Our crews map corridors and open sites that have no runway. We need an electric fixed-wing survey drone that takes off and lands vertically, built in-house.

1. Payload up to 6.6 kg, in a belly bay of at least 3 litres, isolated from vibration. The usual load is our 620 g survey camera. It looks straight down, stands 66 mm above its mounting face, has a lens housing 44 mm across and takes four M4 screws on 108 by 50 mm.
2. Wing span 4.35 m, to suit our storage racks and marked pads. Take-off mass at most 36 kg with full payload.
3. Two hours of survey flight at 20 m/s with full payload, plus three minutes of hover.
4. Lift thrust at least 1.5 times the weight at full payload.
5. Withstands 2.5 g pull-ups and a touch-down at 0.8 m/s.
6. Runs on 44.4 V, to suit our chargers. Crews change the batteries by hand. Losing one battery must not end the hover.
7. A person at the aircraft can make all propulsion dead while the flight electronics stay on.
8. Comes apart for a van, with no piece longer than 1.9 m, and goes together on site with hand tools.
9. Works in light rain, and stands in the sun with its surfaces at 60 °C.
10. We need 150 a year. This is a premium product: flight time matters more than price, but tooling must suit that volume. The maker is a small shop that forms, cuts, turns and prints. It cannot mould fibre composites, nor drill or machine them.

**Design reasoning**

**What the brief loads**

I budget 25.6 kg with the 0.62 kg camera, so full payload gives 25.6 − 0.62 + 6.6 = 31.6 kg. A count of the parts, still without leads, comes out 1 kg higher, so I size the drives for 32.6 kg, or 320 N. The structure gets 3 g in flight and 20 g at the battery frames in a 1 m/s landing.

**1. Hover briefly, cruise on a wing**

- Hover draws an estimated 125 A at 44.4 V, or 5.55 kW. A plain multirotor would empty a 2,664 Wh battery in 29 minutes.
- Tilting rotors would save the cruise drive's 0.97 kg, but put a moving joint under each rotor's full thrust.
- I choose four fixed lift rotors and one pusher. Eight lift drives would survive a motor failure, but four more add 4 × 0.78 = 3.1 kg, nearly half the payload. I draw four; the buyer has yet to be asked whether a failed motor may end the hover.

**2. Twin booms place the rotors**

- Two booms at 648 mm from the centreline carry the rotors 1,142 mm apart, ahead of and behind the wing.
- The lift propellers are 28 inch (711 mm). Ideal hover power is 320^1.5 / √(2 × 1.225 × 1.59) = 2.9 kW; 22 inch propellers would need 1.27 times that.
- The rotors' inner tips pass about 150 mm from the pod, and more than 50 mm from the pusher's disc at the height where they cross.
- An inverted-V tail joins the boom ends. It needs two moving surfaces, where a tailplane with two fins would need three for the same control.

**3. Tubes carry the load, thin skins give the shape**

- The shop cannot mould composites, so a composite wing is out. Formed plastic skins alone are about fifty times less stiff than carbon and would buckle.
- Stock carbon tubes, bought cut to length, take the bending. Ribs of 2 mm birch plywood, mostly about 100 mm apart, hold ASA skins: 0.7 mm on the wing, 0.8 mm on booms and tail, 1 mm on the pod. The wing's 2.2 m² of skin weighs about 1.7 kg.
- Centre spar, 29 x 25.4 mm: two rotors at full thrust give 274 N × 571 mm = 156 N m at the pod screws, or 159 MPa. At 3 g I estimate 260 MPa at most in the carbon tubes, of the 600 MPa that they bear.
- Outer wing joiner, 25 x 20.2 mm in 6061-T6: 230 N × 640 mm = 147 N m, or 167 MPa, 0.61 of yield. It is bent to the dihedral and slides 200 mm into the centre spar.
- Boom tube, 30 x 27 mm: 137 N × 531 mm from the front rotor to the first wing screw = 73 N m, or 80 MPa.
- A braided 30 x 28 mm tube in the wing's nose resists the twist that the tail puts in through the booms.
- In the booms, turned aluminium fittings, bonded into the raw tubes, make the sliding fits. The wing's joiners and incidence pins slide in the tubes' stock bores. No carbon is drilled.

**4. Lift drives**

- Each motor gives 137 N at full thrust. Four give 548 N, 1.7 times 320 N.
- With the balance point an estimated 103 mm behind the leading edge, each front rotor carries 84 N, which still leaves 1.63.
- Hover takes about 2.4 N m on average and 2.5 N m in front, against 2.8 rated and 4.5 peak. The drive is direct, on two ball bearings. A milled saddle and a printed pad spread the load onto the tube.
- Each controller lies in the boom beside its motor, which keeps the phase leads short. Its 12 W over 180 s warms 90 g of aluminium by 27 K; it cools in cruise.

**5. Pusher and control surfaces**

- The 22 x 12 inch pusher takes an estimated 1.2 N m in level flight and 1.9 N m climbing at 1 m/s, against 2 rated. Air enters at a flank grille, passes the controller and motor, and leaves between the spokes of the mounting plate.
- A ruddervator under full cruise pressure needs 245 Pa × 0.662 × 0.060 × 0.030 m = 0.29 N m; an aileron needs about 0.2. Each servo, geared 300:1, is rated at 1.5 N m and peaks at 2.4. Arm and horn are both 26 mm, so the torque passes unchanged.
- The middle hinge locates each surface, and 2 mm at each end takes the skins' growth in the sun.

**6. Two battery strings**

- Four 22.2 V, 30 Ah packs form two strings. One string can give 180 A for three minutes. The 125 A of hover become 136 A at 40.8 V, and at the allowed 36 kg 136 × (36 / 32.6)^1.5 = 158 A, too much for packs of 150 A.
- The battery current is held to 300 A, or 180 A on one string, and each lift motor to 75 A. Each side's two lift motors have a 150 A fuse and 150 A plugs.
- Each string has its own 200 A fuse and main-switch channel. The flight electronics are fed ahead of the switch. A latching button outside on the nose kills only the five propeller drives.
- Packs slide along a plywood floor and are held by straps, foam and adjustable stops.

**7. Belly, bay and landing**

- The belly cover carries the rails below and the payload plate above, and comes off as one unit. The room over the plate is 430 × 116 × 69 mm = 3.4 litres.
- The payload plate's side strips are 26 mm wide, which leaves 1 mm round the camera's collar. A limp 6.6 kg load at 20 g puts 324 N on each of their four spans: 324 N × 208 mm / 8 = 8.4 N m, or 216 MPa, 0.78 of yield. Strips of 12 mm would reach 467 MPa and stay bent. The same moment acts over the middle dampers, where holes leave 18.6 mm of each strip: 302 MPa, past yield, unless the cross bar there helps. Its share must be worked out, or the plate made thicker.
- Long legs would add drag and mass, so it lands on two hollow rubber rails. Their hollow is 8 mm high, which at about 430 N/mm takes 13.8 J. With the rotors still carrying the weight, 32.6 kg at 0.8 m/s brings 10.4 J; a hollow of 6.6 mm would take only 9.4 J before its walls meet. The walls are 2.7 mm thick, so that their height doesn't soften them.
- Two keels stand over the rails and lead the load into the pod frames.

**Making, at 150 a year**

- Skins and shells: ASA vacuum-formed in hollow tools, which keep the outside true, then routed or drilled, and painted. The shapes draw from one side. Injection moulds of this size would not pay.
- Frames, floor and most ribs: laser-cut birch plywood, varnished. Slots and notches locate them. Only the thick hard ribs are routed.
- Winglets, root and end ribs, feet, hinge parts, ducts and sockets: PA12 sintered from powder, which needs no tools for the many left and right shapes.
- Metal: turned tube fittings, laser-cut plates, milled motor saddles.
- Bought: motors, propellers, controllers, servos, packs, latches, plugs, electronics and carbon tubes.

**Assembly and service**

1. Thread ribs on the spars, space them with the notched nose strip, bond them, lay the leads, then bond the skins on in their forming tools.
2. Fit the boom controllers and leads before closing the booms.
3. Build the pod on its floor. The boards go in later, through the hatch and the opening under the wing.
4. On site, fix the centre wing to the pod with four M6 screws and each rear boom to the wing with two. Front booms slide in and latch. Four M3 screws join the tail's halves at the apex, and two quick pins hold it in the booms. The outer wings slide in last and latch.
5. Heavy pairs run from the power board to the booms, with plugs at every joint. Thin leads pass through windows in the ribs.
6. Fit propellers, payload, rear packs, front packs and hatch.

**Check against the brief**

1. Payload: 3.4 litres, met; 6.6 kg, to be tested. The camera fits: its 66 mm stand under 69 mm, and the plate has its four M4 holes. That the plate bears a limp load at 20 g isn't shown at its damper holes. Isolation is to be tested, and so are the dampers and the belly cover under 6.6 kg at 20 g.
2. Span: 4.35 m, met. Mass: 31.6 kg budgeted, 32.6 kg estimated without leads; to be weighed with them, with the stronger packs and with what the changes to wing and booms add.
3. Endurance: missed until the wing grows, and then to be tested. With 80 % of the battery used and 278 Wh spent in hover, 930 W remain for two hours; 1.2 N m at an assumed 5,000 rpm is 630 W at the shaft. At 20 m/s the 1.10 m² wing needs a lift coefficient of about 1.2, so the stall margin is thin at full payload: the wing needs more chord, sized from its tested maximum lift. The rear rotors' discs begin 25 mm behind it, so the rotors must move apart on longer booms; wing and booms will weigh more. The model that follows has neither change, and both hold up its release.
4. Thrust: 1.7 overall and 1.63 at the front pair by the motors' rating; to be tested. Scaled up from 125 A in hover, full thrust takes about 280 A at 44.4 V. At 40.8 V the 4 × 75 = 300 A of the lift motors lift (300 × 40.8 / 5,550)^(2/3) = 1.69 times the weight, still without leads, and 1.53 times the allowed 36 kg, but there only 1.46 at the front pair, so the longer booms must centre the rotors on the balance point. With 60 A each they would lift only 1.46 times the weight.
5. 2.5 g: met in the spars, which are sized for 3 g; upper skins will ripple and spring back. Touch-down: to be tested; 0.8 m/s brings 10.4 J of the 13.8 J that the rails' hollow should take.
6. 44.4 V and hand-changed packs: met, but each pack is 22.2 V, so a 44.4 V charger must take them in series pairs, through an adapter that is still to be designed. Hover on one string: to be tested, with the warmth of its leads; it takes 136 A at 40.8 V, and 158 A at the allowed 36 kg, of the 180 A that a string gives for three minutes. At 36 kg these lift only (180 / 158)^(2/3) = 1.09 times the weight, which leaves little for gusts. Packs of that rating may weigh more than the 2.5 kg counted for each.
7. Stop button: met. It stands outside on the nose, about 340 mm from the nearest rotor's disc, so a hand from ahead stays clear; under the hatch it could be pressed only with the hatch off. The ground station's order cuts the drives too.
8. Longest piece: an outer wing with its joiner, 1.71 m, met. Hand tools suffice.
9. Rain: to be tested; the hatch has a foam gasket and the booms drain. Heat: to be tested; the hinge gaps allow for 70 °C, but the fixed skins are bonded to carbon and wood that grow less. From 20 to 60 °C a skin gains 100 mm × 40 K × 0.00009 = 0.36 mm between two ribs and will ripple, so the peel in its glue lines must be worked out before release.
10. Processes suit 150 a year; not costed.

Weak spots that remain: changing a boom controller means cutting the upper shell free. A bird or a branch that presses the stop button in flight stops the drives; the button needs a raised guard ring, which the model lacks. The pusher's blades reach 150 mm below the rails when upright, so the autopilot parks them level before landing, and keeps the pusher locked at power-up and after each landing, until the landing radar shows the ground beyond their reach. A failed lift motor ends the hover, so the autopilot confines hover to a circle kept clear of people, sized from height and drift. Full elevator twists the tail by an estimated 2.9 degrees, and longer booms will add to that: the control that is left, and flutter, must be worked out with them.

design.py (build123d, millimetres) builds the pieces and their assembly, and ends with product, the parts list, where each made piece names the folder of its shop programs. Its other words: bodies: what moves as one, the first standing still; joins: how the copies of a body hold; joints: a tree, each at 0 in the pose drawn; stops: copies that meet at the end of a range; loops: pins that close a linkage; cables: drawn only; order: each copy with the way it comes from, and how far; show: about six seconds of the product at work; carries: the load of its use; yearly: how many are made in a year; spec: the ratings, loads, sizes and flows of such a product; drives: what moves each axis; tools: tool points with their payload; balances: it walks, flies, swims or balances. Part 1 of 5:

FILE: design.py
"""Electric lift-plus-cruise survey drone: pod, high wing, two rotor booms, inverted-V tail, pusher.

x runs forward from the wing's leading edge, y to the left, z up from 2.4 above the belly rails' feet.
"""
import functools
import math
from bisect import bisect
from itertools import accumulate

from build123d import *


# Wing, booms and tail are hollow. Carbon tubes take all their bending, ribs of aircraft plywood stand about 100 apart, and the skins are bonded on in their forming tools
SKIN, TAIL_SKIN, POD_WALL, HATCH_WALL, BOOM_WALL, FAIRING_WALL = 0.7, 0.8, 1, 1, 0.8, 0.9
TAPE = (20, 0.4)  # glass tape inside the seams of pod and booms; cured on the lower half, it is the lip that locates the upper one
BOND = 0.15  # glue line between a skin and what it is bonded to
TAIL_ROOM = TAIL_SKIN + 0.2  # skin and glue line
SEAM = 0.08  # half the glue line between two half shells
PLY, FRAME_PLY, BELLY_PLY, COVER = 2, 3, 3, 0.8
COVER_GAP, COVER_LAP, COVER_LEDGE = 0.3, 5, 2.2  # a flush cover lies in an opening of the skin, on a frame that laps so far under it and is so thick
NUT_SEAT = 4.2  # for a bond-in nut
PILOT = {2.2: 1.7, 2.9: 2.3}  # holes for thread-forming screws
CLEAR = {2.2: 2.5, 2.9: 3.2, 3: 3.4, 4: 4.5, 5: 5.5, 6: 6.6}  # clearance holes

# Wing
WING_Z, CENTRE_HALF, ROOT_CHORD = 218, 680, 322
PANEL_LENGTH, TIP_CHORD, TIP_SWEEP, DIHEDRAL = 1412, 150, 58, 4.4
NOSE_HEIGHT, NOSE_RUN, EDGE = 0.0375, 0.14, 1.6  # flat-bottomed aerofoil, 12.5% thick: shares of the chord; trailing edge
CROWN = (0.18, 0.108, -0.559, 0.2335)  # its upper face, in powers 1/2, 1, 2 and 3 of the chord's share
SPAR_X, SPAR_ROOT_Z, SPAR_TIP_Z = -116, 20, 9.4
# Spars: diameter, wall; at 3 g the carbon tubes work at 260 MPa at most, of the 600 that they bear, and the aluminium joiner at 0.61 of yield
CENTRE_SPAR, JOINER, ROOT_SPAR, MID_SPAR, TIP_SPAR, REAR_SPAR, TAIL_SPAR = (29, 1.8), (25, 2.4), (28, 1.3), (20, 1), (12, 1), (10, 0.9), (12, 1)
JOINER_IN, JOINER_KNEE, JOINER_END, JOINER_BEND = 200, 14, 140, 150
ROOT_SPAR_RUN, MID_SPAR_RUN, TIP_SPAR_RUN, ROOT_BUSH, BUSH_LENGTH = (22, 480), (420, 1000), (950, 1410), 60, 40
REAR_SPAR_X, REAR_SPAR_Z, INCIDENCE_PIN = -245, 9.6, (8, 60)
WING_SCREW_X, POD_SCREW_Y, WING_SCREW_SEAT, WING_BUSH = (-92, -226), 77, 14, (12, 15, 1.5)  # bush: body, flange, its thickness
WING_INSERT, WING_PITCH, INSERT_SINK = (7.3, 9), 1, 0.5  # a wire thread for each wing screw, in DIN 8140's EG M6: outer thread, length; pitch; depth under the face; 5 N m give 4.2 kN, which is 60 MPa under the bush's foot
# A braided tube in the nose ties the booms to the pod: with main spar and skins the centre wing has 1,100 N m2 in torsion, and full elevator twists it 2 degrees
FRONT_SPAR, FRONT_SPAR_X, FRONT_SPAR_Z, FRONT_SPAR_HALF = (30, 1), -62, 19.3, 659
HARD_RIB, CENTRE_RIB_Y, ROOT_RIB, HINGE_RIB = 20, (185, 295, 415, 525), 50, 6
RIB_STATIONS = (120, 196, 304, 400, 500, 700, 790, 880, 980, 1078, 1290)
CHEEK, CHEEK_RUN, LEAD_WINDOW = 1, (-40, -256), (-150, -200, 11, 21)  # two cheeks carry each hard rib's load to the spars, at 160 MPa under full elevator
HARD_RIB_WINDOW, PRINTED_RIM = (-136, -214, 9, 5), 1.2  # front, rear, floor, and what is left over it
NOSE_STRIP, TAIL_STRIP = (2, 9, 16), (2.2, 7, 13)  # behind the leading edge: the strip's front, the floor of its notches, its back
WING_LATCH_X, WING_PLUG_X, ROOT_PLUG_X = -148, -170, -192
BAY_X, BAY_SIZE, BAY_RIM, CENTRE_BAY_Y, OUTER_BAY_U = -188, (100, 90), 10, 355, 250
MOUNT_X, MOUNT_U, MOUNT_SIZE, MOUNT_SCREWS = -83, 436, (48, 44), (32, 30)
ANTENNA_X, ANTENNA_LENGTH, PITOT_DROP, PITOT_RUN = 28, 200, 20, (-50, 305)
WINGLET_BEND, WINGLET_CANT, WINGLET_LENGTH, WINGLET_CHORD, WINGLET_SWEEP = 24, 67.5, 174, 54, 208
LIGHT_X = (-84, -158)

# Control surfaces: length; nose radius and chord behind the hinge at each end
AILERON_U, AILERON = (608, 1173), dict(length=565, nose=(7.7, 5.7), chord=(62, 44), lip=5.5)
RUDDER_V, RUDDER = 70, dict(length=662, nose=(5.15, 5.15), chord=(60, 60), lip=4.3)
END_PLATE, END_SPIGOT, HINGE_PIN = 3, 10, (3, 20)
END_GAP, FORK_GAP = 2, 0.8  # the middle hinge locates a surface, and its skins grow toward both ends in the heat
BREATHER, BREATHER_X = 2.5, -14  # vents and drains a hollow surface through its lower end
HINGE_EYE, EYE_TANG, HINGE_BLOCK = (7, 6), (14, 3.6), 24  # a third hinge halves each surface's span, and it bows 0.7 at most: eye, its tang, the block's width
HORN, PUSHROD = 26, 56  # arm and horn are alike, so that surface and servo turn alike
SERVO_X, SERVO_Y, SERVO_T, SERVO_LUGS = (-26.5, 9), (15, 47.5), 15, (-30.5, 13)  # thin wing servo
REGULATOR = (50, 34, 10)  # feeds a side's two servos
SERVO_BAY, SERVO_MID, SERVO_SCREWS = (61, 56), (-9.5, 28.5), (52, 49)
BALL_Y, BALL_D, BALL_WIDTH, LINK_LENGTH = 6, 6.5, 6, 19

# Booms: rows of x, half width, height above and below the axis, fullness above and below
BOOM_Y, BOOM_Z, BOOM_JOINT, BOOM_END = 648, 190, 24, -1125
BOOM_SECTION, BOOM_WAIST = (28, 35, 35, 2.4, 2.4), (28, 30, 35, 2.8, 2.4)  # the crown falls to the level of the wing's trailing edge
FRONT_BOOM = [(BOOM_JOINT - 50, *BOOM_SECTION), (478, *BOOM_SECTION), (490, *BOOM_SECTION), (510, 26, 32, 32, 2.3, 2.3), (527, 20, 24, 24, 2.1, 2.1),
              (538, 12, 14, 14, 2, 2), (543, 3, 3.5, 3.5, 2, 2)]
REAR_BOOM = [(BOOM_END - 100, 17, 17, 17, 2, 2), (BOOM_END, 17, 17, 17, 2, 2), (-1050, 17.5, 17.5, 17.5, 2, 2), (-980, 20, 22, 22, 2.1, 2.1), (-860, 25.5, 31, 31, 2.3, 2.3), (-760, *BOOM_SECTION),
             (-620, *BOOM_SECTION), (-400, *BOOM_WAIST), (-300, *BOOM_WAIST), (-240, *BOOM_SECTION), (BOOM_JOINT + 150, *BOOM_SECTION)]
# Under the wing the boom's flanks flare out into a fillet: rows of x, height, fullness, flare; the flare's crest and spread; the saddle, which follows the wing's lower face
FAIRING = [(-370, 30, 2.8, 0), (-336, 30, 2.8, 0), (-316, 33, 3.2, 5), (-290, 40, 3.8, 13), (-250, 44, 4, 17), (-70, 44, 4, 17), (-32, 44, 3.6, 14), (-9, 40, 2.9, 6), (10, 35, 2.4, 0), (44, 35, 2.4, 0)]
FLARE, FAIRING_X, FAIRING_LAP = (37, 13), -340, 10
BOOM_SADDLE = [(-340, 45), (-323, WING_Z - BOOM_Z), (-27, WING_Z - BOOM_Z), (-5, 33.2), (8, 47)]
# A carbon tube carries each boom, and the shells fair it; with the wing's twist, full elevator turns the tail 2.9 degrees
BOOM_TUBE, TUBE_SEAT, TUBE_FRONT = (30, 1.5), 30.3, 484
# The tubes are only cut to length: turned fittings, bonded in their raw bores, make every sliding fit. Each is its outside and its inside, as diameter and distance
BONDED, SPIGOT_LENGTH, SLEEVE_LENGTH, LINER_FLANGE, TUBE_REAR = 26.7, 100, 70, 2, -995
LINER_BORE, TAIL_BORES, END_BORE, SLEEVE_BORE, SPIGOT_PLAY, TAIL_PLAY = 25, (27, 26), 24, 23, 0.1, 0.15
BOOM_LINER = ([(BONDED - 0.6, 0), (BONDED, 1), (BONDED, SPIGOT_LENGTH - LINER_FLANGE), (BOOM_TUBE[0], SPIGOT_LENGTH - LINER_FLANGE), (BOOM_TUBE[0], SPIGOT_LENGTH)],
              [(LINER_BORE, 0), (LINER_BORE, SPIGOT_LENGTH - 1), (LINER_BORE + 2, SPIGOT_LENGTH)])
SPIGOT = ([(LINER_BORE - 1.4, 0), (LINER_BORE - SPIGOT_PLAY, 4), (LINER_BORE - SPIGOT_PLAY, SPIGOT_LENGTH), (BONDED, SPIGOT_LENGTH), (BONDED, 168), (BONDED - 1.4, 170)],
          [(22, 0), (22, 170)])  # 57 N m stress it to 96 MPa
# A tail sleeve and its bore are stepped: both sleeves run in with 1.15 of play, and only seat, on two short lands each, in the last 12
TAIL_SLEEVE = ([(TAIL_BORES[0] - TAIL_PLAY, 0), (TAIL_BORES[0] - TAIL_PLAY, 10), (TAIL_BORES[1] - TAIL_PLAY, 12), (TAIL_BORES[1] - TAIL_PLAY, SLEEVE_LENGTH - 3), (TAIL_BORES[1] - 1.8, SLEEVE_LENGTH)],
               [(SLEEVE_BORE, 0), (SLEEVE_BORE, SLEEVE_LENGTH)])
BOOM_TAIL = ([(31.8, 0), (31.8, 36), (29, 36), (29, 74), (28, 74), (28, TUBE_REAR - BOOM_END), (BONDED, TUBE_REAR - BOOM_END), (BONDED, 174), (BONDED - 1, 175)],
             [(TAIL_BORES[0] + 2, 0), (TAIL_BORES[0], 1), (TAIL_BORES[0], 56), (TAIL_BORES[1], 58), (TAIL_BORES[1], SLEEVE_LENGTH + 1), (END_BORE, SLEEVE_LENGTH + 1), (END_BORE, 175)])
TAIL_PIN_X, PIN_HOLES, TAIL_SOCKET, TAIL_LEAD_X = -1096, (5.1, 5.3, 5.5), 28, -1005  # the quick pin's holes in boom end, sleeve and foot
BOOM_DOWEL, DOWEL_SLOT = (5, 20, -24), (5.25, 1.6)  # diameter, length, height; its slot only clocks the front boom: width, travel toward the tube
LANES = ((10.5, 21), (15.5, 15.3), (19.5, 10.5))  # where leads pass beside the tube, in y and z
SADDLE = (36, 14, 12)  # takes a wing screw to the tube: ring, neck, thickness
NUT_BAR, BAR_X = (182, 20, 10), sum(WING_SCREW_X) / 2
ROTOR_X, ROTOR_ANGLES = (439, -703), (0, 7, 37, 31)  # left front, right front, left rear, right rear
PAD, PAD_TOP, SEAT_WALL, SEAT_SCREW_X, SEAT_SCREW_Z = (66, 36), 40, 4, 24, 35.5
MOTOR_D, MOTOR_HEIGHT, MOTOR_CIRCLE, HUB_CIRCLE, HUB = 92, 31, 36, 20, 12
STATOR_RUN = (4, 22)
MOTOR_LEADS = (18.5, 10)  # their way through seat and motor base: how far toward the controller, diameter
LIFT_PROPELLER, PUSH_PROPELLER = (711, 234), (559, 300)  # 28 x 9.2 and 22 x 12 inch
# A lift motor's controller lies inside the boom: it loses 12 W in hover, warms by 27 K in three minutes, and cools in cruise
CONTROLLER, CONTROLLER_EARS, CONTROLLER_X, CONTROLLER_Z, EAR = (70, 32, 12), 80, 110, 28.5, 2
CRADLE, CRADLE_POST = (18, 1), 7.5  # the controller's cradle on the tube: width, wall

# Tail
TAIL_X, TAIL_CHORD, TAIL_ANGLE, TAIL_HALF, TAIL_NOSE, TAIL_EDGE = -1140, 204, 37.3, 10, 52, 0.85
TAIL_LENGTH = BOOM_Y / math.cos(math.radians(TAIL_ANGLE))
TAIL_SKIN_RUN, TAIL_SPAR_X, TAIL_RIB_V = (24, 772), -48, (175, 280, 385, 500, 615)
FOOT_RADIUS, FOOT_END = 17, -233
APEX_X, APEX_LEG, APEX_SCREW, APEX_PLAY = (-24, -112), (36, 8, 6), 22, 0.4  # the play lies on each side of a leg
BLISTER_RADIUS, BLISTER_TOP = 123, 13.6

# Pod: rows of x, half width, top, bottom, fullness above and below the crease, the crease's ridge, lean of the flanks (twice as much below)
POD_TAIL, CREASE_Z, CREASE_PITCH = -551, 116, 1.2
POD = [(-564, 44, 172, 84, 2, 2, 0, 0.03), (-500, 78, 198, 52, 2.2, 2.5, 3, 0.06), (-440, 101, 216, 31, 2.6, 3.2, 6, 0.09), (-380, 115, 233, 17, 3, 4, 7, 0.1),
       (-320, 124, 250, 9, 3.2, 4.5, 8, 0.1), (-200, 132, 262, 6, 3.2, 4.5, 8, 0.1), (0, 137, 260, 6, 3.2, 4.5, 8, 0.1), (120, 140, 259, 6, 3, 4.5, 8, 0.1),
       (250, 143, 266, 6, 2.7, 4.5, 8, 0.1), (350, 143, 265, 8, 2.5, 4.4, 8, 0.1), (450, 138, 252, 17, 2.4, 4, 8, 0.1), (550, 121, 223, 31, 2.3, 3.5, 8, 0.12),
       (620, 95, 186, 45, 2.2, 3, 6, 0.15), (675, 58, 146, 62, 2.1, 2.5, 3, 0.18), (703, 28, 120, 83, 2, 2, 1, 0.18), (714, 6, 106, 96, 2, 2, 0, 0.1)]
BELLY_Z, DOME_Z, DOME_X, REAR_ANTENNA_X, ANTENNA_HOLE = 14, 250, 62, -361, 12.4
SILL_X, SILL_Z, SILL_PITCH, HATCH_LEAN, HATCH_CORNER, GASKET = 138, 192.5, 4.9, 19, 24, 3
FOAM, HATCH_WALL_X, HATCH_END = 4.5, 160, 1  # the catches squeeze the foam by a third, to the seam's width
HATCH_OPENING, SILL_FRONT = [(168, 103), (430, 101), (555, 79), (626, 34)], 586  # inside the gasket; the sill is cut out up to its front
CATCH_X = (223, 475)
SERVICE_X, SERVICE_OPENING, LEDGE, LEDGE_T, DECK_FOAM = -205, (224, 120), (5.5, 7), 2, 1.6  # under the wing, which squeezes the foam by 28%; ledge: outward, inward
FLOOR_Z, FLOOR_RUN, FLOOR_HALF, FLOOR_TAIL = 115, (-412, 570), 96, 73
FRAME_X = (430, 108, -74, -244, -400)
FRAME_T = dict.fromkeys(FRAME_X, FRAME_PLY) | {FRAME_X[2]: 8}  # the pod hangs mostly on the front wing frame
FRAME_BEAM = dict(zip(FRAME_X, (24, 34, 14, 14, 14)))
BATTERY_FRAME_X, KEEL, FRAME_LEADS = 320, 32, (88, 85, 14)  # a beam under the front packs; height of the webs over the rails; y, z and size of the frames' lead holes
BATTERY, BATTERY_REAR, STRAP_X = (230, 90, 65), -130, (190, 275)
PACK_CAP, PACK_CHANNEL, PACK_GRIP = 20, (6, 32), (70, 5, 9)  # a pack's front cap: depth; its cross channel for plug and leads; the handle's width and bar
PACK_TUNNEL, PACK_HEADROOM, STOP_SLOT = 186.8, 5, 6  # room for the packs' tolerance and swelling; slotted stops take up their length
PACK_PAD, PACK_RAMP, PAD_Y = (26, 20, 7), (16, 2.5), (22, 68)  # foam round the rear packs, which no strap reaches: size; its lead-in's length and tip; places
RAIL_RUN, RAIL_Y, RAIL_WIDTH, NOSE_PAD = (-315, 92), 62, 22, (318, 40, 136)
RAIL_HEIGHT, RAIL_WALL, LANDING = 13.4, 2.7, 20  # the hollow rails give 8 at about 430 N/mm: a touch-down at 0.5 m/s makes 7 g, one at 1 m/s this many
PEDESTAL_X, PEDESTAL, PEDESTAL_DRAFT = -116, (484, 184), 10  # the flat under the payload bay
VENT_X, VENT_Z, VENT_BORE = -369, 57, 24
CAMERA_X, CAMERA_WINDOW = 23, (46, 52)
PAYLOAD_X, BELLY_OPENING, BELLY_COVER, BELLY_SCREWS = -119, (438, 2 * RAIL_Y), (464, 176), (390, 164)  # the rails stand under its edges; 3.4 litres of payload go in on the cover
DAMPER, GEL_MOUNT, PAYLOAD_PLATE, PAYLOAD_DAMPERS, CAMERA_SCREWS = (12, 15), (10, 15), (430, 116, 3), (416, 88), (108, 50)
POWER_X, POWER_BOARD, POWER_HOLES, STANDOFF = -215, (130, 150), (120, 76), 8
PILOT_X, PILOT_BOARD, PILOT_HOLES, BOARD = -338, (90, 100), (80, 90), 1.6
POWER_PADS = {"wing fuse": (48, 7), "wing plus": (48, 37), "wing minus": (33, 37), "battery plus": (18, 7), "battery minus": (2, 37),  # on the left, and mirrored
              "pusher fuse": (-48, 7), "pusher": (-48, 37), "wing harness": (2, 14), "avionics": (30, 66), "link": (-59, 0)}
TERMINAL, TERMINAL_FOOT, FUSE_PITCH, FUSE_BLADE, RING_LUG = (10, 8), 1, 30, 0.8, (19.5, 1, 8.6)  # terminal: side, thread's depth, and what is under it; MIDI fuse; lug: reach, tongue, barrel
TERMINAL_PINS = (2.54, 1.6, 4)  # pitch, holes and rows of the pins of a press-fit M5 terminal
TERMINAL_PIN = 1.2  # square: its corners cut 0.05 into the hole's plating
PILOT_SOCKETS = {"link": (37, 0), "dome": (18, -38), "rear receiver": (-36, 0), "radar": (12, 38), "pusher": (-14, 38), "camera": (2, -38), "main switch": (-14, -38)}
LEAD_Y = 107  # where the battery leads run
RADAR_X = 165
HANGER_X, HANGER = -364, 30  # the pusher's controller hangs under the floor, in the air that flows from the vent to the motor: 20 K over it in cruise, 50 in a climb
MAIN_PLUG, PACK_SOCKET = (24, 36, 19), (12, 24, 9)  # a right-angle plug, and the socket in a pack's cap
FUSE_Y, AVIONICS_FUSE, AVIONICS_FUSE_AT = 18.5, (24, 10, 14), (462, 40)
FUSE, FUSE_X, MAIN_SWITCH, MAIN_SWITCH_X, BUTTON_X, BUTTON_D = (64, 24, 22), 476, (40, 100, 20), 546, 690, 16  # the stop button stands outside, on the nose ahead of the hatch
PUSHER_Z, PUSHER_ANGLE, PUSHER_D, PUSHER_LENGTH, PUSHER_CIRCLE = 127.5, 23.5, 60, 90, 30
FACE_D, FACE_T, FACE_CIRCLE, RING_T, PUSHER_HUB = 90, 4, 80, 4, 16
DUCT, DUCT_DROP, DUCT_WALL, DUCT_RUN = (22, 5.4), 36, 1.5, (-543, -452)  # leads the pusher's phases past its bell

# Plugs and latches
POWER_PLUG, BOOM_PLUG, SIGNAL_PLUG, FLANGE = (36, 12, 12), (24, 10, 12), (15, 12, 12), (2, 1)  # length, width, depth; flange: reach, thickness
WING_HOOD, BOOM_HOOD = (19.8, 19.8, 15), (40, 22, 11.2)  # right-angle contacts lie in these. Socket: width, height, its leads' height; boom's plug: length, width, depth
LATCH = dict(length=46, width=22, height=11, screw=2.9, holes=((-41, -7), (-41, 7)), keeper=((10, -7), (10, 7)))
CATCH = dict(length=32, width=11, height=7, screw=2.2, holes=((-29, 0), (-24, 0)), keeper=((10, 0), (15, 0)))
LATCH_SHEET = 1

HOVER = 132


# ---------------------------------------------------------------- shapes that several pieces share
def sin(a):
    return math.sin(math.radians(a))


def cos(a):
    return math.cos(math.radians(a))


def tan(a):
    return math.tan(math.radians(a))


def block(x0, x1, y0, y1, z0, z1):
    return Solid.make_box(x1 - x0, y1 - y0, z1 - z0, Plane((x0, y0, z0)))


def bar(d, a, b):
    way = Vector(b) - Vector(a)
    return Solid.make_cylinder(d / 2, way.length, Plane(a, z_dir=way))


def bore(d, place, low, high):
    """A cylinder along the z of a place."""
    return place * bar(d, (0, 0, low), (0, 0, high))


def corners(size, middle=(0, 0)):
    return [(middle[0] + i * size[0] / 2, middle[1] + j * size[1] / 2) for i in (-1, 1) for j in (-1, 1)]


def on_circle(d, count=4, first=45):
    return [(d / 2 * cos(first + k * 360 / count), d / 2 * sin(first + k * 360 / count)) for k in range(count)]


def outline(points, radius=0):
    """A flat face through corner points, with its corners rounded."""
    face = Face(Wire.make_polygon([Vector(p) for p in points]))
    face = face if face.normal_at().Z > 0 else -face
    return face.fillet_2d(radius, face.vertices()) if radius else face


def panel(size, middle=(0, 0), radius=0):
    a, b, c, d = corners(size, middle)
    return outline([a, c, d, b], radius)


def disc(d):
    return Face(Wire.make_circle(d / 2))


def prism(face, low, high):
    return Solid.extrude(Pos(0, 0, low) * face, (0, 0, high - low))


def window(a, ra, b, rb):
    """A slot between two circles of different size."""
    a, b = Vector(a), Vector(b)
    way = (b - a).normalized()
    lean = (ra - rb) / (b - a).length
    p, q = (way * lean + Vector(-way.Y, way.X) * (k * math.sqrt(1 - lean * lean)) for k in (-1, 1))
    return Face(Wire([Edge.make_line(a + p * ra, b + p * rb), Edge.make_three_point_arc(b + p * rb, b + way * rb, b + q * rb),
                      Edge.make_line(b + q * rb, a + q * ra), Edge.make_three_point_arc(a + q * ra, a - way * ra, a + p * ra)]))


def curve(points):
    return Edge.make_spline([Vector(p) for p in points], parameters=list(range(len(points))))


def loop(*runs):
    """A closed wire: each run of two points is a line, of three an arc, of more a spline; lines join the runs."""
    runs, edges = [[Vector(p) for p in run] for run in runs], []
    for run, following in zip(runs, runs[1:] + runs[:1]):
        if len(run) > 1:
            edges.append(curve(run) if len(run) > 3 else Edge.make_three_point_arc(*run) if len(run) == 3 else Edge.make_line(*run))
        if (run[-1] - following[0]).length > 1e-6:
            edges.append(Edge.make_line(run[-1], following[0]))
    return Wire(edges)


def across(wire, y):
    """Stands a section drawn in x and y upright across the span, at y."""
    return Plane.XZ.offset(-y) * wire


def sideways(face, y0, y1):
    return Solid.extrude(across(face, y0), (0, y1 - y0, 0))


def seat(plug, play=0.3):
    """The section of a plug's body, with play all round."""
    return panel((plug[0] + play, plug[1] + play), radius=3 + play / 2)


def flange(plug, play=0):
    return seat(plug, 2 * FLANGE[0] + play)


def other_hand(part):
    with BuildPart() as piece:
        add(part)
        mirror(about=Plane.XZ, mode=Mode.REPLACE)
    return piece.part


def place(origin, x_dir, z_dir):
    z_dir = Vector(z_dir).normalized()
    return Location(Plane(Vector(origin), x_dir=Vector(x_dir) - z_dir * z_dir.dot(Vector(x_dir)), z_dir=z_dir))


def point(at, x=0, y=0, z=0):
    return (at * Pos(x, y, z)).position


def way(at, x=0, y=0, z=1):
    return point(at, x, y, z) - at.position


DOWN, AFT, FORE, INWARD, OUTWARD = Rot(180, 0, 0), Rot(0, -90, 0), Rot(0, 90, 0), Rot(90, 0, 0), Rot(-90, 0, 0)  # where a part's z points


# ---------------------------------------------------------------- aerofoils
def chord_at(u):
    return ROOT_CHORD + (TIP_CHORD - ROOT_CHORD) * u / PANEL_LENGTH


def nose_at(u):
    return -TIP_SWEEP * u / PANEL_LENGTH


def crown(chord, share):
    return chord * (NOSE_HEIGHT + sum(k * share ** p for k, p in zip(CROWN, (0.5, 1, 2, 3)))) + SEAM + (EDGE - SEAM) * share


def wing_top(u, x):
    return crown(chord_at(u), (nose_at(u) - x) / chord_at(u))


def upper_face(chord, nose, inset=0, head=0, tail=1):
    """Points along the upper face from the nose back, inset into the wing."""
    points = []
    for k in range(25):
        t = head ** 0.5 + (tail ** 0.5 - head ** 0.5) * k / 24
        normal = Vector(crown(chord, (t + 1e-6) ** 2) - crown(chord, t * t), 2e-6 * chord * t).normalized()
        shift = Vector(0, inset / normal.Y) if k == 24 else normal * inset
        points.append(Vector(nose - chord * t * t, crown(chord, t * t)) - shift)
    return points


def lower_nose(chord, nose, inset=0, head=0):
    """Points round the lower nose, back to where the flat bottom begins."""
    a, b, first = NOSE_RUN * chord, NOSE_HEIGHT * chord - SEAM, math.degrees(math.acos(1 - head / NOSE_RUN))
    turns = [first + (90 - first) * k / 14 for k in range(15)]
    return [Vector(nose - a + a * cos(t), b - b * sin(t)) - Vector(b * cos(t), -a * sin(t)).normalized() * inset for t in turns]


def aerofoil(chord, nose, inset=0, head=0, tail=1):
    top = upper_face(chord, nose, inset, head, tail)
    return loop(top, [(top[-1].X, inset)], lower_nose(chord, nose, inset, head)[::-1])


def wing_room(u, tail=0.9, slack=0):
    """The section inside the skins, less the glue line."""
    return aerofoil(chord_at(u), nose_at(u), SKIN + BOND + slack, 0.01, tail)


def centre_room():
    return Face(wing_room(0))


def skin_section(u, side):
    chord, nose = chord_at(u), nose_at(u)
    if side > 0:
        return loop(upper_face(chord, nose), upper_face(chord, nose, SKIN)[::-1])
    return loop(lower_nose(chord, nose), [(nose - chord, 0), (nose - chord, SKIN)], lower_nose(chord, nose, SKIN)[::-1])


def lightening(u, front, rear, rim):
    """A window in a wing rib, between two places along the chord."""
    radii = [(wing_top(u, x) - 2 * (SKIN + rim)) / 2 for x in (front, rear)]
    ends = [front - radii[0], rear + radii[1]]
    radii = [min(r, (wing_top(u, x) - 2 * (SKIN + rim)) / 2) for r, x in zip(radii, ends)]
    return window((ends[0], wing_top(u, ends[0]) / 2), radii[0], (ends[1], wing_top(u, ends[1]) / 2), radii[1])


def tail_face(inset=0, tail=TAIL_CHORD):
    """Half the tail's section: points round the elliptic nose, and the far end of the flat behind it."""
    turns = [(90 + TAIL_RUNOUT) * k / 20 for k in range(21)]
    points = [Vector(TAIL_NOSE * (cos(t) - 1), TAIL_HALF * sin(t)) - Vector(TAIL_HALF * cos(t), TAIL_NOSE * sin(t)).normalized() * inset for t in turns]
    return points, Vector(-tail, TAIL_EDGE + (TAIL_CHORD - tail) * tan(TAIL_WEDGE) - inset / cos(TAIL_WEDGE))


def tail_section(inset=0, tail=TAIL_CHORD):
    nose, end = tail_face(inset, tail)
    return Face(loop([(p.X, -p.Y) for p in nose[:0:-1]] + nose, [end, (end.X, -end.Y)]))


def surface_face(sizes, end, inset=0):
    """Half a control surface's section: three points round its nose, and its trailing edge. end runs from 0 to 1."""
    nose, chord = (a + (b - a) * end for a, b in (sizes["nose"], sizes["chord"]))
    wedge = math.degrees(math.asin(nose / math.hypot(chord, EDGE / 2)) - math.atan2(EDGE / 2, chord))
    r = nose - inset
    arc = [Vector(math.sqrt(r * r - SEAM * SEAM), SEAM), Vector(r * cos(50), r * sin(50)), Vector(-r * sin(wedge), r * cos(wedge))]
    return arc, Vector(-chord, EDGE / 2 - inset / cos(wedge) + SEAM / 2 * bool(inset))


def surface_section(sizes, end, inset=0, keep=1):
    arc, edge = surface_face(sizes, end, inset)
    edge = arc[2] + (edge - arc[2]) * keep
    return Face(loop([(arc[2].X, -arc[2].Y), (arc[0].length, 0), arc[2]], [edge, (edge.X, -edge.Y)]))


_reach = Vector((TAIL_CHORD - TAIL_NOSE) / TAIL_NOSE, TAIL_EDGE / TAIL_HALF)
TAIL_RUNOUT = math.degrees(math.asin(1 / _reach.length) - math.atan2(_reach.Y, _reach.X))  # where the flat leaves the ellipse
TAIL_WEDGE = math.degrees(math.atan(TAIL_HALF / TAIL_NOSE * tan(TAIL_RUNOUT)))


# ---------------------------------------------------------------- lofted half shells: pod and booms
def crease(x):
    return CREASE_Z - x * tan(CREASE_PITCH)


def half_rows(body, side):
    """Rows of x, half width, height, fullness, ridge, lean and flare, for the half above (1) or below (-1) the parting."""
    if body == "pod":
        return [(x, half, abs((top if side > 0 else bottom) - crease(x)), up if side > 0 else low, ridge, lean * (1 if side > 0 else 2), 0)
                for x, half, top, bottom, up, low, ridge, lean in POD]
    if body == "fairing":
        return [(x, BOOM_SECTION[0], top, up, 0, 0.03, flare) for x, top, up, flare in FAIRING]
    return [(x, half, top if side > 0 else bottom, up if side > 0 else low, 0, 0.03, 0) for x, half, top, bottom, up, low in (FRONT_BOOM if body == "front" else REAR_BOOM)]


@functools.cache
def faired(body, side, wall=0):
    """The rows at 800 steps along curves that never overshoot them, moved in by the wall."""
    rows = half_rows(body, side)
    steps = [math.hypot(b[0] - a[0], 3 * max(abs(b[1] - a[1]), abs(b[2] - a[2]))) for a, b in zip(rows, rows[1:])]
    rates = [[(v - u) / h for u, v in zip(a, b)] for a, b, h in zip(rows, rows[1:], steps)]
    slopes = [rates[0], *([2 * p * q / (p + q) if p * q > 0 else 0 for p, q in zip(a, b)] for a, b in zip(rates, rates[1:])), rates[-1]]
    run, fine = [0, *accumulate(steps)], []
    for i in range(801):
        k = min(bisect(run, run[-1] * i / 800), len(steps)) - 1
        t, h = (run[-1] * i / 800 - run[k]) / steps[k], steps[k]
        fine.append([(1 + 2 * t) * (1 - t) ** 2 * a + t * (1 - t) ** 2 * h * p + t * t * (3 - 2 * t) * b + t * t * (t - 1) * h * q
                     for a, b, p, q in zip(rows[k], rows[k + 1], slopes[k], slopes[k + 1])])
    moved = []
    for i, row in enumerate(fine):
        a, b = fine[max(i - 1, 0)], fine[min(i + 1, 800)]
        wide, high = ((b[j] - a[j]) / (b[0] - a[0]) for j in (1, 2))
        mean = (wide + high) / 2
        shift = wall * mean / math.hypot(1, mean)
        moved.append((row[0] + shift, row[1] + wide * shift - wall * math.hypot(1, wide), row[2] + high * shift - wall * math.hypot(1, high), *row[3:6], row[6] * (1 - wall / 6)))
    return moved


def row_at(body, side, x, wall=0):
    rows = faired(body, side, wall)
    k = min(max(bisect([r[0] for r in rows], x), 1), len(rows) - 1)
    return tuple(a + (b - a) * (x - rows[k - 1][0]) / (rows[k][0] - rows[k - 1][0]) for a, b in zip(rows[k - 1], rows[k]))


def flank(row, rise):
    """Half the width of a section, so far from its parting."""
    _, half, high, n, ridge, lean, flare = row
    return (half - ridge - lean * rise + ridge * math.exp(-rise / 12) + flare * math.exp(-((rise - FLARE[0]) / FLARE[1]) ** 2)) * max(1 - (rise / high) ** n, 0) ** (1 / n)


def arch(row, side, mid, foot=0):
    """One half of a section, from +y over the crown to -y, drawn in y and z; its feet stand foot off the parting."""
    fine = [Vector(flank(row, h), h) for h in (row[2] * sin(0.3 * k) ** (2 / row[3]) for k in range(301))]
    run = [0, *accumulate((b - a).length for a, b in zip(fine, fine[1:]))]
    shares, points = (0, 0.03, 0.07, 0.12, 0.19, 0.28, 0.38, 0.48, 0.58, 0.68, 0.78, 0.89), []
    for share in shares:
        k = bisect(run, share * run[-1])
        points.append(fine[k - 1] + (fine[k] - fine[k - 1]) * ((share * run[-1] - run[k - 1]) / (run[k] - run[k - 1])))
    points[0] += (fine[1] - fine[0]) * (foot / fine[1].Y)
    points = [(p.X, p.Y) for p in points] + [(0, row[2])] + [(-p.X, p.Y) for p in points[::-1]]
    return Edge.make_spline([Vector(y, mid + side * h) for y, h in points], parameters=[*shares, 1, *(2 - s for s in shares[::-1])])


@functools.cache
def half_body(body, side, wall=0):
    """The half body on one side of the parting; with a wall, the room inside it, which reaches past the parting."""
    sections = []
    for row in faired(body, side, wall)[::20]:
        edge = arch(row, side, crease(row[0]) * (body == "pod"), -SEAM if wall else SEAM)
        sections.append(Plane.YZ.offset(row[0]) * Wire([edge, Edge.make_line(edge @ 1, edge @ 0)]))
    return Solid.make_loft(sections)


def room_section(body, x, wall):
    """The whole section inside both half shells, less the glue line and the ridge's tip, drawn in y and z."""
    rows = [row_at(body, side, x, wall + BOND) for side in (1, -1)]
    half, ridge = min(r[1] - r[4] for r in rows), max(min(r[4] for r in rows) - 0.8, 0)
    return Face(Wire([arch((x, half + ridge, r[2], r[3], ridge, *r[5:]), side, crease(x) * (body == "pod")) for r, side in zip(rows, (1, -1))]))


def lengthwise(face, x0, x1):
    return Solid.extrude(Plane.YZ.offset(x0) * face, (x1 - x0, 0, 0))


def pod_flank(x, z):
    return flank(row_at("pod", 1 if z > crease(x) else -1, x), abs(z - crease(x)))


def on_pod(x, z):
    """A place on the pod's left flank: z points out of it, x up along it."""
    normal = (pod_flank(x - 0.5, z) - pod_flank(x + 0.5, z), 1, pod_flank(x, z - 0.5) - pod_flank(x, z + 0.5))
    return place((x, pod_flank(x, z), z), (0, 0, 1), normal)


def on_nose(x):
    """A place on top of the pod's nose: z points out of it, x forward."""
    top = lambda at: crease(at) + row_at("pod", 1, at)[2]
    return place((x, 0, top(x)), (1, 0, 0), (top(x - 0.5) - top(x + 0.5), 0, 1))


def sill(x):
    return SILL_Z - (x - SILL_X) * tan(SILL_PITCH)


def recess(profile, wall=0, radii=()):
    """What is taken off the top of a body: all above a profile in x and z, which the wall moves down; radii round its valleys (+) and brows (-)."""
    points = [Vector(p) for p in profile]
    normals = [Vector(b.Y - a.Y, a.X - b.X).normalized() for a, b in zip(points, points[1:])]
    points = [p + (m + n) * (wall / (1 + m.dot(n))) for p, m, n in zip(points, normals[:1] + normals, normals + normals[-1:])]
    face = outline([*points, (points[-1].X, 400), (points[0].X, 400)])
    for corner, radius in zip(points[1:], radii):
        face = face.fillet_2d(abs(radius + wall), face.vertices().sort_by_distance(corner)[:1])
    return sideways(face, -200, 200)


POD_DECK = [(-480, WING_Z), (-3, WING_Z), (5, DOME_Z), (SILL_X - (DOME_Z - SILL_Z) * tan(HATCH_LEAN), DOME_Z), (SILL_X, SILL_Z), (760, sill(760))]


def pedestal_half(z, wall=0):
    """Half the length and half the width of the belly's pedestal, at a height."""
    return [size / 2 + (z - BELLY_Z) * tan(PEDESTAL_DRAFT) - wall / cos(PEDESTAL_DRAFT) for size in PEDESTAL]


def pedestal(wall=0):
    levels = (BELLY_Z - 2, BELLY_Z + 50)
    return Solid.make_loft([Pos(PEDESTAL_X, 0, z) * panel([2 * half for half in pedestal_half(z, wall)], radius=z - wall).outer_wire() for z in levels], True)


def pod_body(side, wall=0):
    if side > 0:
        return half_body("pod", side, wall).cut(recess(POD_DECK, wall, (6, -8, -4, HATCH_CORNER)))
    return half_body("pod", side, wall).fuse(pedestal(wall)).cut(block(-600, 760, -200, 200, -20, BELLY_Z + wall))


def tape_face(body, x, rise, wall):
    """How far out the inside of a shell lies, less the glue line, at a height above or below its parting."""
    row = row_at(body, 1 if rise > 0 else -1, x, wall + BOND)
    slope = flank(row, abs(rise)) - flank(row, abs(rise) + 1)
    return flank(row, abs(rise)) - (1.5 * wall * (math.hypot(1, slope) - 1) if body == "pod" else 0)


def seam_tape(body, stations, wall):
    """Lies across the left seam, inside both half shells."""
    sections = []
    for x in stations:
        middle, rises = crease(x) * (body == "pod"), [TAPE[0] / 2 * share for share in (-1, -0.7, -0.4, -0.1, 0.1, 0.4, 0.7, 1)]
        reach = (lambda rise: tape_face(body, x, rise, wall)) if body == "pod" else (lambda rise: tape_face(body, x, -abs(rise), wall))
        outer = [(x, reach(rise), middle + rise) for rise in rises]
        sections.append(Wire.make_polygon(outer + [(x, y - TAPE[1], z) for x, y, z in outer[::-1]]))
    with BuildPart() as tape:
        add(Solid.make_loft(sections, len(sections) < 3))
    return tape.part


# ---------------------------------------------------------------- frames of the links
CENTRE = Pos(0, 0, WING_Z)
PANEL = Pos(0, CENTRE_HALF, WING_Z) * Rot(DIHEDRAL, 0, 0)  # the left outer wing: y along its span
ROOT = Rot(-DIHEDRAL, 0, 0)  # the upright joint face, in the panel
SPAR_DROOP = math.degrees(math.atan2(SPAR_ROOT_Z - SPAR_TIP_Z, PANEL_LENGTH))
SPAR = Pos(SPAR_X, 0, SPAR_ROOT_Z) * Rot(-SPAR_DROOP, 0, 0) * OUTWARD  # z along the outer spar, in the panel
KNEE = point(PANEL * SPAR, z=JOINER_KNEE)
CENTRE_SPAR_Z = KNEE.Z - WING_Z
BOOM = Pos(0, BOOM_Y, BOOM_Z)  # the left boom
TAIL = Pos(TAIL_X, -BOOM_Y, BOOM_Z) * Rot(TAIL_ANGLE, 0, 0)  # the right tail panel: y from foot to apex
APEX = Pos(0, TAIL_LENGTH, 0) * Rot(-TAIL_ANGLE, 0, 0)  # upright at the apex, in the tail panel
PUSHER = Pos(POD_TAIL - RING_T, 0, PUSHER_Z) * AFT  # z aft from the motor's mounting face
SILL = Pos(SILL_X, 0, SILL_Z) * Rot(0, SILL_PITCH, 0)
SILL_START = SILL_X + HATCH_CORNER * tan((90 - HATCH_LEAN - SILL_PITCH) / 2)  # where its round corner ends
POD_END = Pos(POD_TAIL, 0, PUSHER_Z) * Rot(0, CREASE_PITCH, 0) * FORE  # the shells end square to their parting
FLOOR_TOP = FLOOR_Z + FRAME_PLY

_ends = [Vector(nose_at(u) - chord_at(u) + chord, u, nose) for u, chord, nose in zip(AILERON_U, AILERON["chord"], AILERON["nose"])]
_along = (_ends[1] - _ends[0]).normalized()
AILERON["base"] = place(_ends[0], _along.cross(Vector(0, 0, 1)), _along.cross(Vector(0, 0, 1)).cross(_along))  # y along the hinge, x along the lower face
AILERON["hinge"] = AILERON["base"] * Rot(0, -math.degrees(math.atan2(AILERON["nose"][0] - EDGE / 2, AILERON["chord"][0])), 0)
RUDDER["hinge"] = Pos(RUDDER["chord"][0] - TAIL_CHORD, RUDDER_V, 0)
RUDDER["base"] = RUDDER["hinge"] * Rot(0, TAIL_WEDGE, 0)
AILERON["cove"], RUDDER["cove"] = AILERON["base"], RUDDER["hinge"]  # square to the closing web
for _sizes, _room, _under in ((AILERON, SKIN + BOND, AILERON["nose"][0] - 0.1), (RUDDER, TAIL_ROOM, (TAIL_EDGE + RUDDER["chord"][0] * tan(TAIL_WEDGE)) * cos(TAIL_WEDGE))):
    _lift = SERVO_T / 2 + _room - _under
    _sizes["servo"] = _sizes["base"] * Pos(math.sqrt(PUSHROD ** 2 - _lift ** 2), 0, _lift)
    _sizes["bay"] = _sizes["servo"] * Pos(*SERVO_MID, -SERVO_T / 2)  # the underside of the servo's frame
    _sizes["web"] = _sizes["nose"][0] + 1.5  # the closing web's back, ahead of the hinge


def on_wing_top(u, x):
    """A place on the wing's upper face: z points out of it, x inboard."""
    taper = (wing_top(u - 0.5, x) - wing_top(u + 0.5, x)) * (u > 0)
    return place((x, u, wing_top(u, x)), (0, -1, 0), (wing_top(u, x - 0.5) - wing_top(u, x + 0.5), taper, 1))


KEEPER_ON_WING = on_wing_top(0, WING_LATCH_X)  # at the joint, on the centre wing
_top = on_wing_top(ROOT_RIB / 2, WING_LATCH_X)
LATCH_ON_WING = _top * Pos(ROOT_RIB / 2 - wing_top(0, WING_LATCH_X) * tan(DIHEDRAL), 0, 0)  # at the joint, on the outer wing
BOOM_LATCHES = [place((BOOM_JOINT, s * BOOM_SECTION[0], 0), (1, 0, 0), (0, s, 0)) for s in (1, -1)]


def catch_places(x):
    """Where a hatch catch and its keeper stand: each lies flat on its own shell, with its origin at the seam."""
    seam, found = on_pod(x, sill(x) + GASKET / 2), []
    for holes in (CATCH["holes"], CATCH["keeper"]):
        middle = (holes[0][0] + holes[1][0]) / 2 * (0.75 if holes is CATCH["holes"] else 1)
        near = point(seam, middle)
        flat = on_pod(near.X, near.Z)
        found.append(place(flat.position, way(seam, 1, 0, 0), way(flat)) * Pos(-middle - 0.3 * (middle > 0), 0, 0.05))
    return found


CATCHES, KEEPERS = zip(*(catch_places(x) for x in CATCH_X))


def mirrored(at, flip="y"):
    """The same place on the other side of the aircraft, for a part that is symmetric along its own axis flip."""
    x_dir, z_dir = way(at, 1, 0, 0) * (-1 if flip == "x" else 1), way(at) * (-1 if flip == "z" else 1)
    return place(*((v.X, -v.Y, v.Z) for v in (at.position, x_dir, z_dir)))


def pair(*places, flip="y"):
    """The left copies, then the right ones."""
    others = [mirrored(at, flip) for at in places]
    return [*places, *others] if places[0].position.Y > 0 else [*others, *places]


VENT, BUTTON = mirrored(on_pod(VENT_X, VENT_Z)), on_nose(BUTTON_X)
HUNG = Pos(HANGER_X, 0, FLOOR_Z - HANGER) * Rot(0, 0, 90) * DOWN  # the pusher's controller: x to the left, y forward, z down


# ---------------------------------------------------------------- pod
def hatch_opening(front=HATCH_OPENING[-1][0]):
    (x0, y0), (x1, y1) = HATCH_OPENING[-2:]
    half = [*HATCH_OPENING[:-1], (front, y0 + (y1 - y0) * (front - x0) / (x1 - x0))]
    return outline(half + [(x, -y) for x, y in half[::-1]], 20)


def catch_screws(places, holes):
    return pair(*(at * Pos(x, y, LATCH_SHEET) for at in places for x, y in CATCH[holes]))


def wing_fixings(y):
    """Screw holes and plug opening where the wing is bolted on."""
    return [*(Pos(x, y) * Face(Wire.make_circle(WING_BUSH[0] / 2 + 0.15)) for x in WING_SCREW_X), Pos(WING_PLUG_X, y) * flange(POWER_PLUG, 0.4)]


DRIVER_HOLES, BLANK_D = corners(PILOT_HOLES, (PILOT_X, 0))[:2], 8  # over the autopilot board's rear screws


def service_opening(wider=0):
    return panel([size + 2 * wider for size in SERVICE_OPENING], (SERVICE_X, 0), 15 + wider)


def make_upper_pod_shell():
    with BuildPart() as shell:
        add(pod_body(1))
        add(pod_body(1, POD_WALL), mode=Mode.SUBTRACT)
        split(bisect_by=Plane(POD_END))
        add(prism(hatch_opening(SILL_FRONT), 140, 220), mode=Mode.SUBTRACT)
        with BuildSketch(Plane.XY.offset(WING_Z)):  # under the wing
            add(wing_fixings(POD_SCREW_Y) + wing_fixings(-POD_SCREW_Y))
            add(service_opening())
            with Locations((REAR_ANTENNA_X, 0)):
                Circle(ANTENNA_HOLE / 2)
            with Locations(*DRIVER_HOLES):
                Circle(BLANK_D / 2)
        extrude(amount=3, both=True, mode=Mode.SUBTRACT)
        add(bore(ANTENNA_HOLE, Pos(DOME_X, 0, DOME_Z), -3, 3), mode=Mode.SUBTRACT)
        add(bore(BUTTON_D, BUTTON, -6, 3), mode=Mode.SUBTRACT)
        add([bore(CLEAR[CATCH["screw"]], at, -5, 1) for at in catch_screws(CATCHES, "holes")], mode=Mode.SUBTRACT)
    return shell.part

COVER_SCREWS = [spot for share in (1, 1 / 3) for spot in corners((BELLY_SCREWS[0] * share, BELLY_SCREWS[1]), (PAYLOAD_X, 0))]
DAMPER_SCREWS = [(PAYLOAD_X + k * PAYLOAD_DAMPERS[0] / 2, s * PAYLOAD_DAMPERS[1] / 2) for k in (-1, 0, 1) for s in (1, -1)]
DOUBLER, DOUBLER_Z = (BELLY_COVER[0] + 2, BELLY_COVER[1] + 2), BELLY_Z + POD_WALL + BOND
KEEL_Z, PAD_SIDE = DOUBLER_Z + FRAME_PLY + BOND, BATTERY[1] + 0.1 + PACK_HEADROOM


def make_lower_pod_shell():
    with BuildPart() as shell:
        add(pod_body(-1))
        add(pod_body(-1, POD_WALL), mode=Mode.SUBTRACT)
        split(bisect_by=Plane(POD_END))
        with BuildSketch(Plane.XY.offset(BELLY_Z)):  # payload opening
            add(panel(BELLY_OPENING, (PAYLOAD_X, 0), 6))
            with Locations(*COVER_SCREWS):
                Circle(CLEAR[3] / 2)
        extrude(amount=3, both=True, mode=Mode.SUBTRACT)
        add(bore(VENT_BORE, VENT, -6, 3), mode=Mode.SUBTRACT)
    return shell.part


@functools.cache
def make_left_pod_tape():
    return seam_tape("pod", range(POD_TAIL + 21, 671, 20), POD_WALL)


def make_right_pod_tape():
    return other_hand(make_left_pod_tape())


def service_ring(outside, thickness):
    with BuildPart() as ring:
        with BuildSketch():
            add(service_opening(outside))
            add(service_opening(-LEDGE[1]), mode=Mode.SUBTRACT)
        extrude(amount=thickness)
    return ring.part


def make_deck_ledge():
    """Bonded under the deck, round the service opening."""
    return service_ring(LEDGE[0], LEDGE_T)


def make_deck_gasket():
    """Foam on the ledge, drawn free."""
    return service_ring(-0.5, DECK_FOAM)


HATCH_EDGE = [(SILL_X - 100 * tan(HATCH_LEAN), SILL_Z + 100), *POD_DECK[-2:]]


def make_hatch():
    with BuildPart() as hatch:
        add(half_body("pod", 1))
        add(half_body("pod", 1, HATCH_WALL), mode=Mode.SUBTRACT)
        add(recess(HATCH_EDGE, -GASKET, [HATCH_CORNER]), mode=Mode.INTERSECT)
        add([bore(CLEAR[CATCH["screw"]], at, -5, 1) for at in catch_screws(KEEPERS, "keeper")], mode=Mode.SUBTRACT)
    return hatch.part


def make_hatch_end_wall():
    """Closes the hatch behind the opening, drawn in y and z."""
    with BuildPart() as wall:
        with BuildSketch():
            add(room_section("pod", HATCH_WALL_X, HATCH_WALL))
            add(panel((400, 200), (0, sill(HATCH_WALL_X) + GASKET + 100)), mode=Mode.INTERSECT)
        extrude(amount=HATCH_END)
    return wall.part


def make_gasket():
    """Foam on the sill, drawn free; the hatch's rim and end wall press on it all round the opening."""
    height = lambda x: sill(x) + GASKET / 2
    tip = next(x / 10 for x in range(6000, 7200) if pod_flank(x / 10, height(x / 10)) == 0) - 0.1
    stations = [SILL_START + (tip - SILL_START) * (1 - (1 - k / 24) ** 2) for k in range(24)]
    half = [((x - SILL_X) / cos(SILL_PITCH), pod_flank(x, height(x))) for x in stations]
    with BuildPart() as gasket:
        with BuildSketch():
            add(Face(loop([(x, -y) for x, y in half] + [((tip - SILL_X) / cos(SILL_PITCH), 0)] + half[::-1])))
            add(Pos(1 - SILL_X, 0) * hatch_opening(), mode=Mode.SUBTRACT)
        extrude(amount=FOAM)
    return gasket.part


STEP = place((SILL_X, 0, SILL_Z), (-sin(HATCH_LEAN), 0, cos(HATCH_LEAN)), (cos(HATCH_LEAN), 0, sin(HATCH_LEAN)))  # behind the hatch: x up its slope


def make_step_gasket():
    """The hatch's rear stop; it seals nothing, and the room behind the end wall drains past its foot."""
    low, high = (SILL_START - SILL_X) / cos(SILL_PITCH), (DOME_Z - SILL_Z) / cos(HATCH_LEAN) - 6
    half = [(h, pod_flank(point(STEP, h).X, point(STEP, h).Z)) for h in (low + (high - low) * k / 8 for k in range(9))]
    with BuildPart() as gasket:
        with BuildSketch():
            add(Face(loop(half, [(h, -y) for h, y in half[::-1]])))
        extrude(amount=GASKET)
    return gasket.part


def pod_frame(x):
    """A frame with a beam under the floor, drawn in y and z."""
    faces = (x - FRAME_T[x] / 2, x + FRAME_T[x] / 2)
    room = room_section("pod", faces[1], POD_WALL - 0.1) if x == FRAME_X[0] else room_section("pod", faces[0], POD_WALL)  # the nose's taper opens the glue line by itself
    half, bottom = room.bounding_box().max.X, max(room.bounding_box().min.Y, BELLY_Z)
    lip = min(tape_face("pod", face, s * TAPE[0] / 2, POD_WALL) for face in faces for s in (1, -1)) - TAPE[1] - 0.4
    with BuildPart() as frame:
        with BuildSketch() as ring:
            add(room)
            if x in FRAME_X[1:4]:
                add(outline([(s * pedestal_half(z, POD_WALL + 2 * BOND)[1], z) for s, z in ((1, 0), (1, 50), (-1, 50), (-1, 0))]))
            ceiling = sill(faces[1]) if x > SILL_X else DOME_Z if x > 0 else WING_Z
            add(panel((400, ceiling - BELLY_Z - 2 * (POD_WALL + BOND)), (0, (ceiling + BELLY_Z) / 2)), mode=Mode.INTERSECT)
            fillet(ring.vertices().group_by(Axis.Y)[-1], 4)
            add([panel((40, 50), (s * (lip + 20), crease(x) + TAPE[0] / 2 - 24.5)) for s in (1, -1)], mode=Mode.SUBTRACT)  # the seam's tape
            high = 200 if x > SILL_X else BATTERY[2] + FRAME_PLY + PACK_HEADROOM if x > FRAME_X[4] else 58
            wide = (FLOOR_HALF if x > FRAME_X[4] else FLOOR_TAIL) + 0.1
            add(panel((2 * wide, FRAME_PLY + 2 * BOND), (0, FLOOR_Z + FRAME_PLY / 2)), mode=Mode.SUBTRACT)  # the floor's seat
            add(panel((PACK_TUNNEL + 2 * (wide - 0.1 - FLOOR_HALF), high), (0, FLOOR_Z + high / 2)), mode=Mode.SUBTRACT)  # guides the packs
            low = FLOOR_Z - FRAME_BEAM[x]
            if x in FRAME_X[1:4]:
                add(panel((BELLY_OPENING[1], 2 * low), radius=5), mode=Mode.SUBTRACT)
                add(panel((DOUBLER[1] + 30, 2 * KEEL_Z)), mode=Mode.SUBTRACT)  # stands on the belly's doubler
                add(panel((BELLY_OPENING[1] + 2 * (FRAME_PLY + BOND), 2 * (KEEL_Z + KEEL + BOND))), mode=Mode.SUBTRACT)  # and on the keels
                with Locations(*((s * FRAME_LEADS[0], FRAME_LEADS[1]) for s in (1, -1))):
                    Circle(FRAME_LEADS[2] / 2, mode=Mode.SUBTRACT)
            else:
                add(outline([(30 - half, low), (half - 30, low), (half - 42, bottom + 42), (half - 66, bottom + 24), (66 - half, bottom + 24), (42 - half, bottom + 42)], 10), mode=Mode.SUBTRACT)
            if x in FRAME_X[1:4]:
                with Locations(*((s * (PEDESTAL[1] / 2 + 1), BELLY_Z + (9 if x < 0 else 6)) for s in (1, -1))):  # clears the brow of the pedestal
                    Circle(2.5, mode=Mode.SUBTRACT)
            if x in FRAME_X[1:3]:
                add(panel((2 * LEAD_Y + 10, 40), (0, FLOOR_TOP + 23), 3), mode=Mode.SUBTRACT)  # battery leads
            if x == FRAME_X[2]:
                add(panel((14, 7), (0, 202), 3), mode=Mode.SUBTRACT)
                add(panel((2 * PAD_SIDE, 40), (0, FLOOR_Z + high - 20)), mode=Mode.SUBTRACT)  # seats of the packs' side pads
            if x == FRAME_X[1]:
                add(panel((110, 28), (0, 212), 12), mode=Mode.SUBTRACT)
            if x in FRAME_X[2:4]:
                with Locations(*((s * POD_SCREW_Y, WING_Z - POD_WALL - BOND) for s in (1, -1))):  # seats of the nut bars
                    Rectangle(NUT_BAR[1] + 0.2, 2 * NUT_BAR[2] + 0.2, mode=Mode.SUBTRACT)
            if x == FRAME_X[3]:
                add(panel((2 * POD_SCREW_Y, 2 * (LEDGE_T + BOND)), (0, WING_Z - POD_WALL - BOND)), mode=Mode.SUBTRACT)  # the deck's ledge
        extrude(amount=FRAME_T[x])
    return frame.part


def make_nose_frame():
    return pod_frame(FRAME_X[0])


def make_hatch_frame():
    return pod_frame(FRAME_X[1])


def make_front_wing_frame():
    return pod_frame(FRAME_X[2])


def make_rear_wing_frame():
    return pod_frame(FRAME_X[3])


def make_motor_frame():
    return pod_frame(FRAME_X[4])
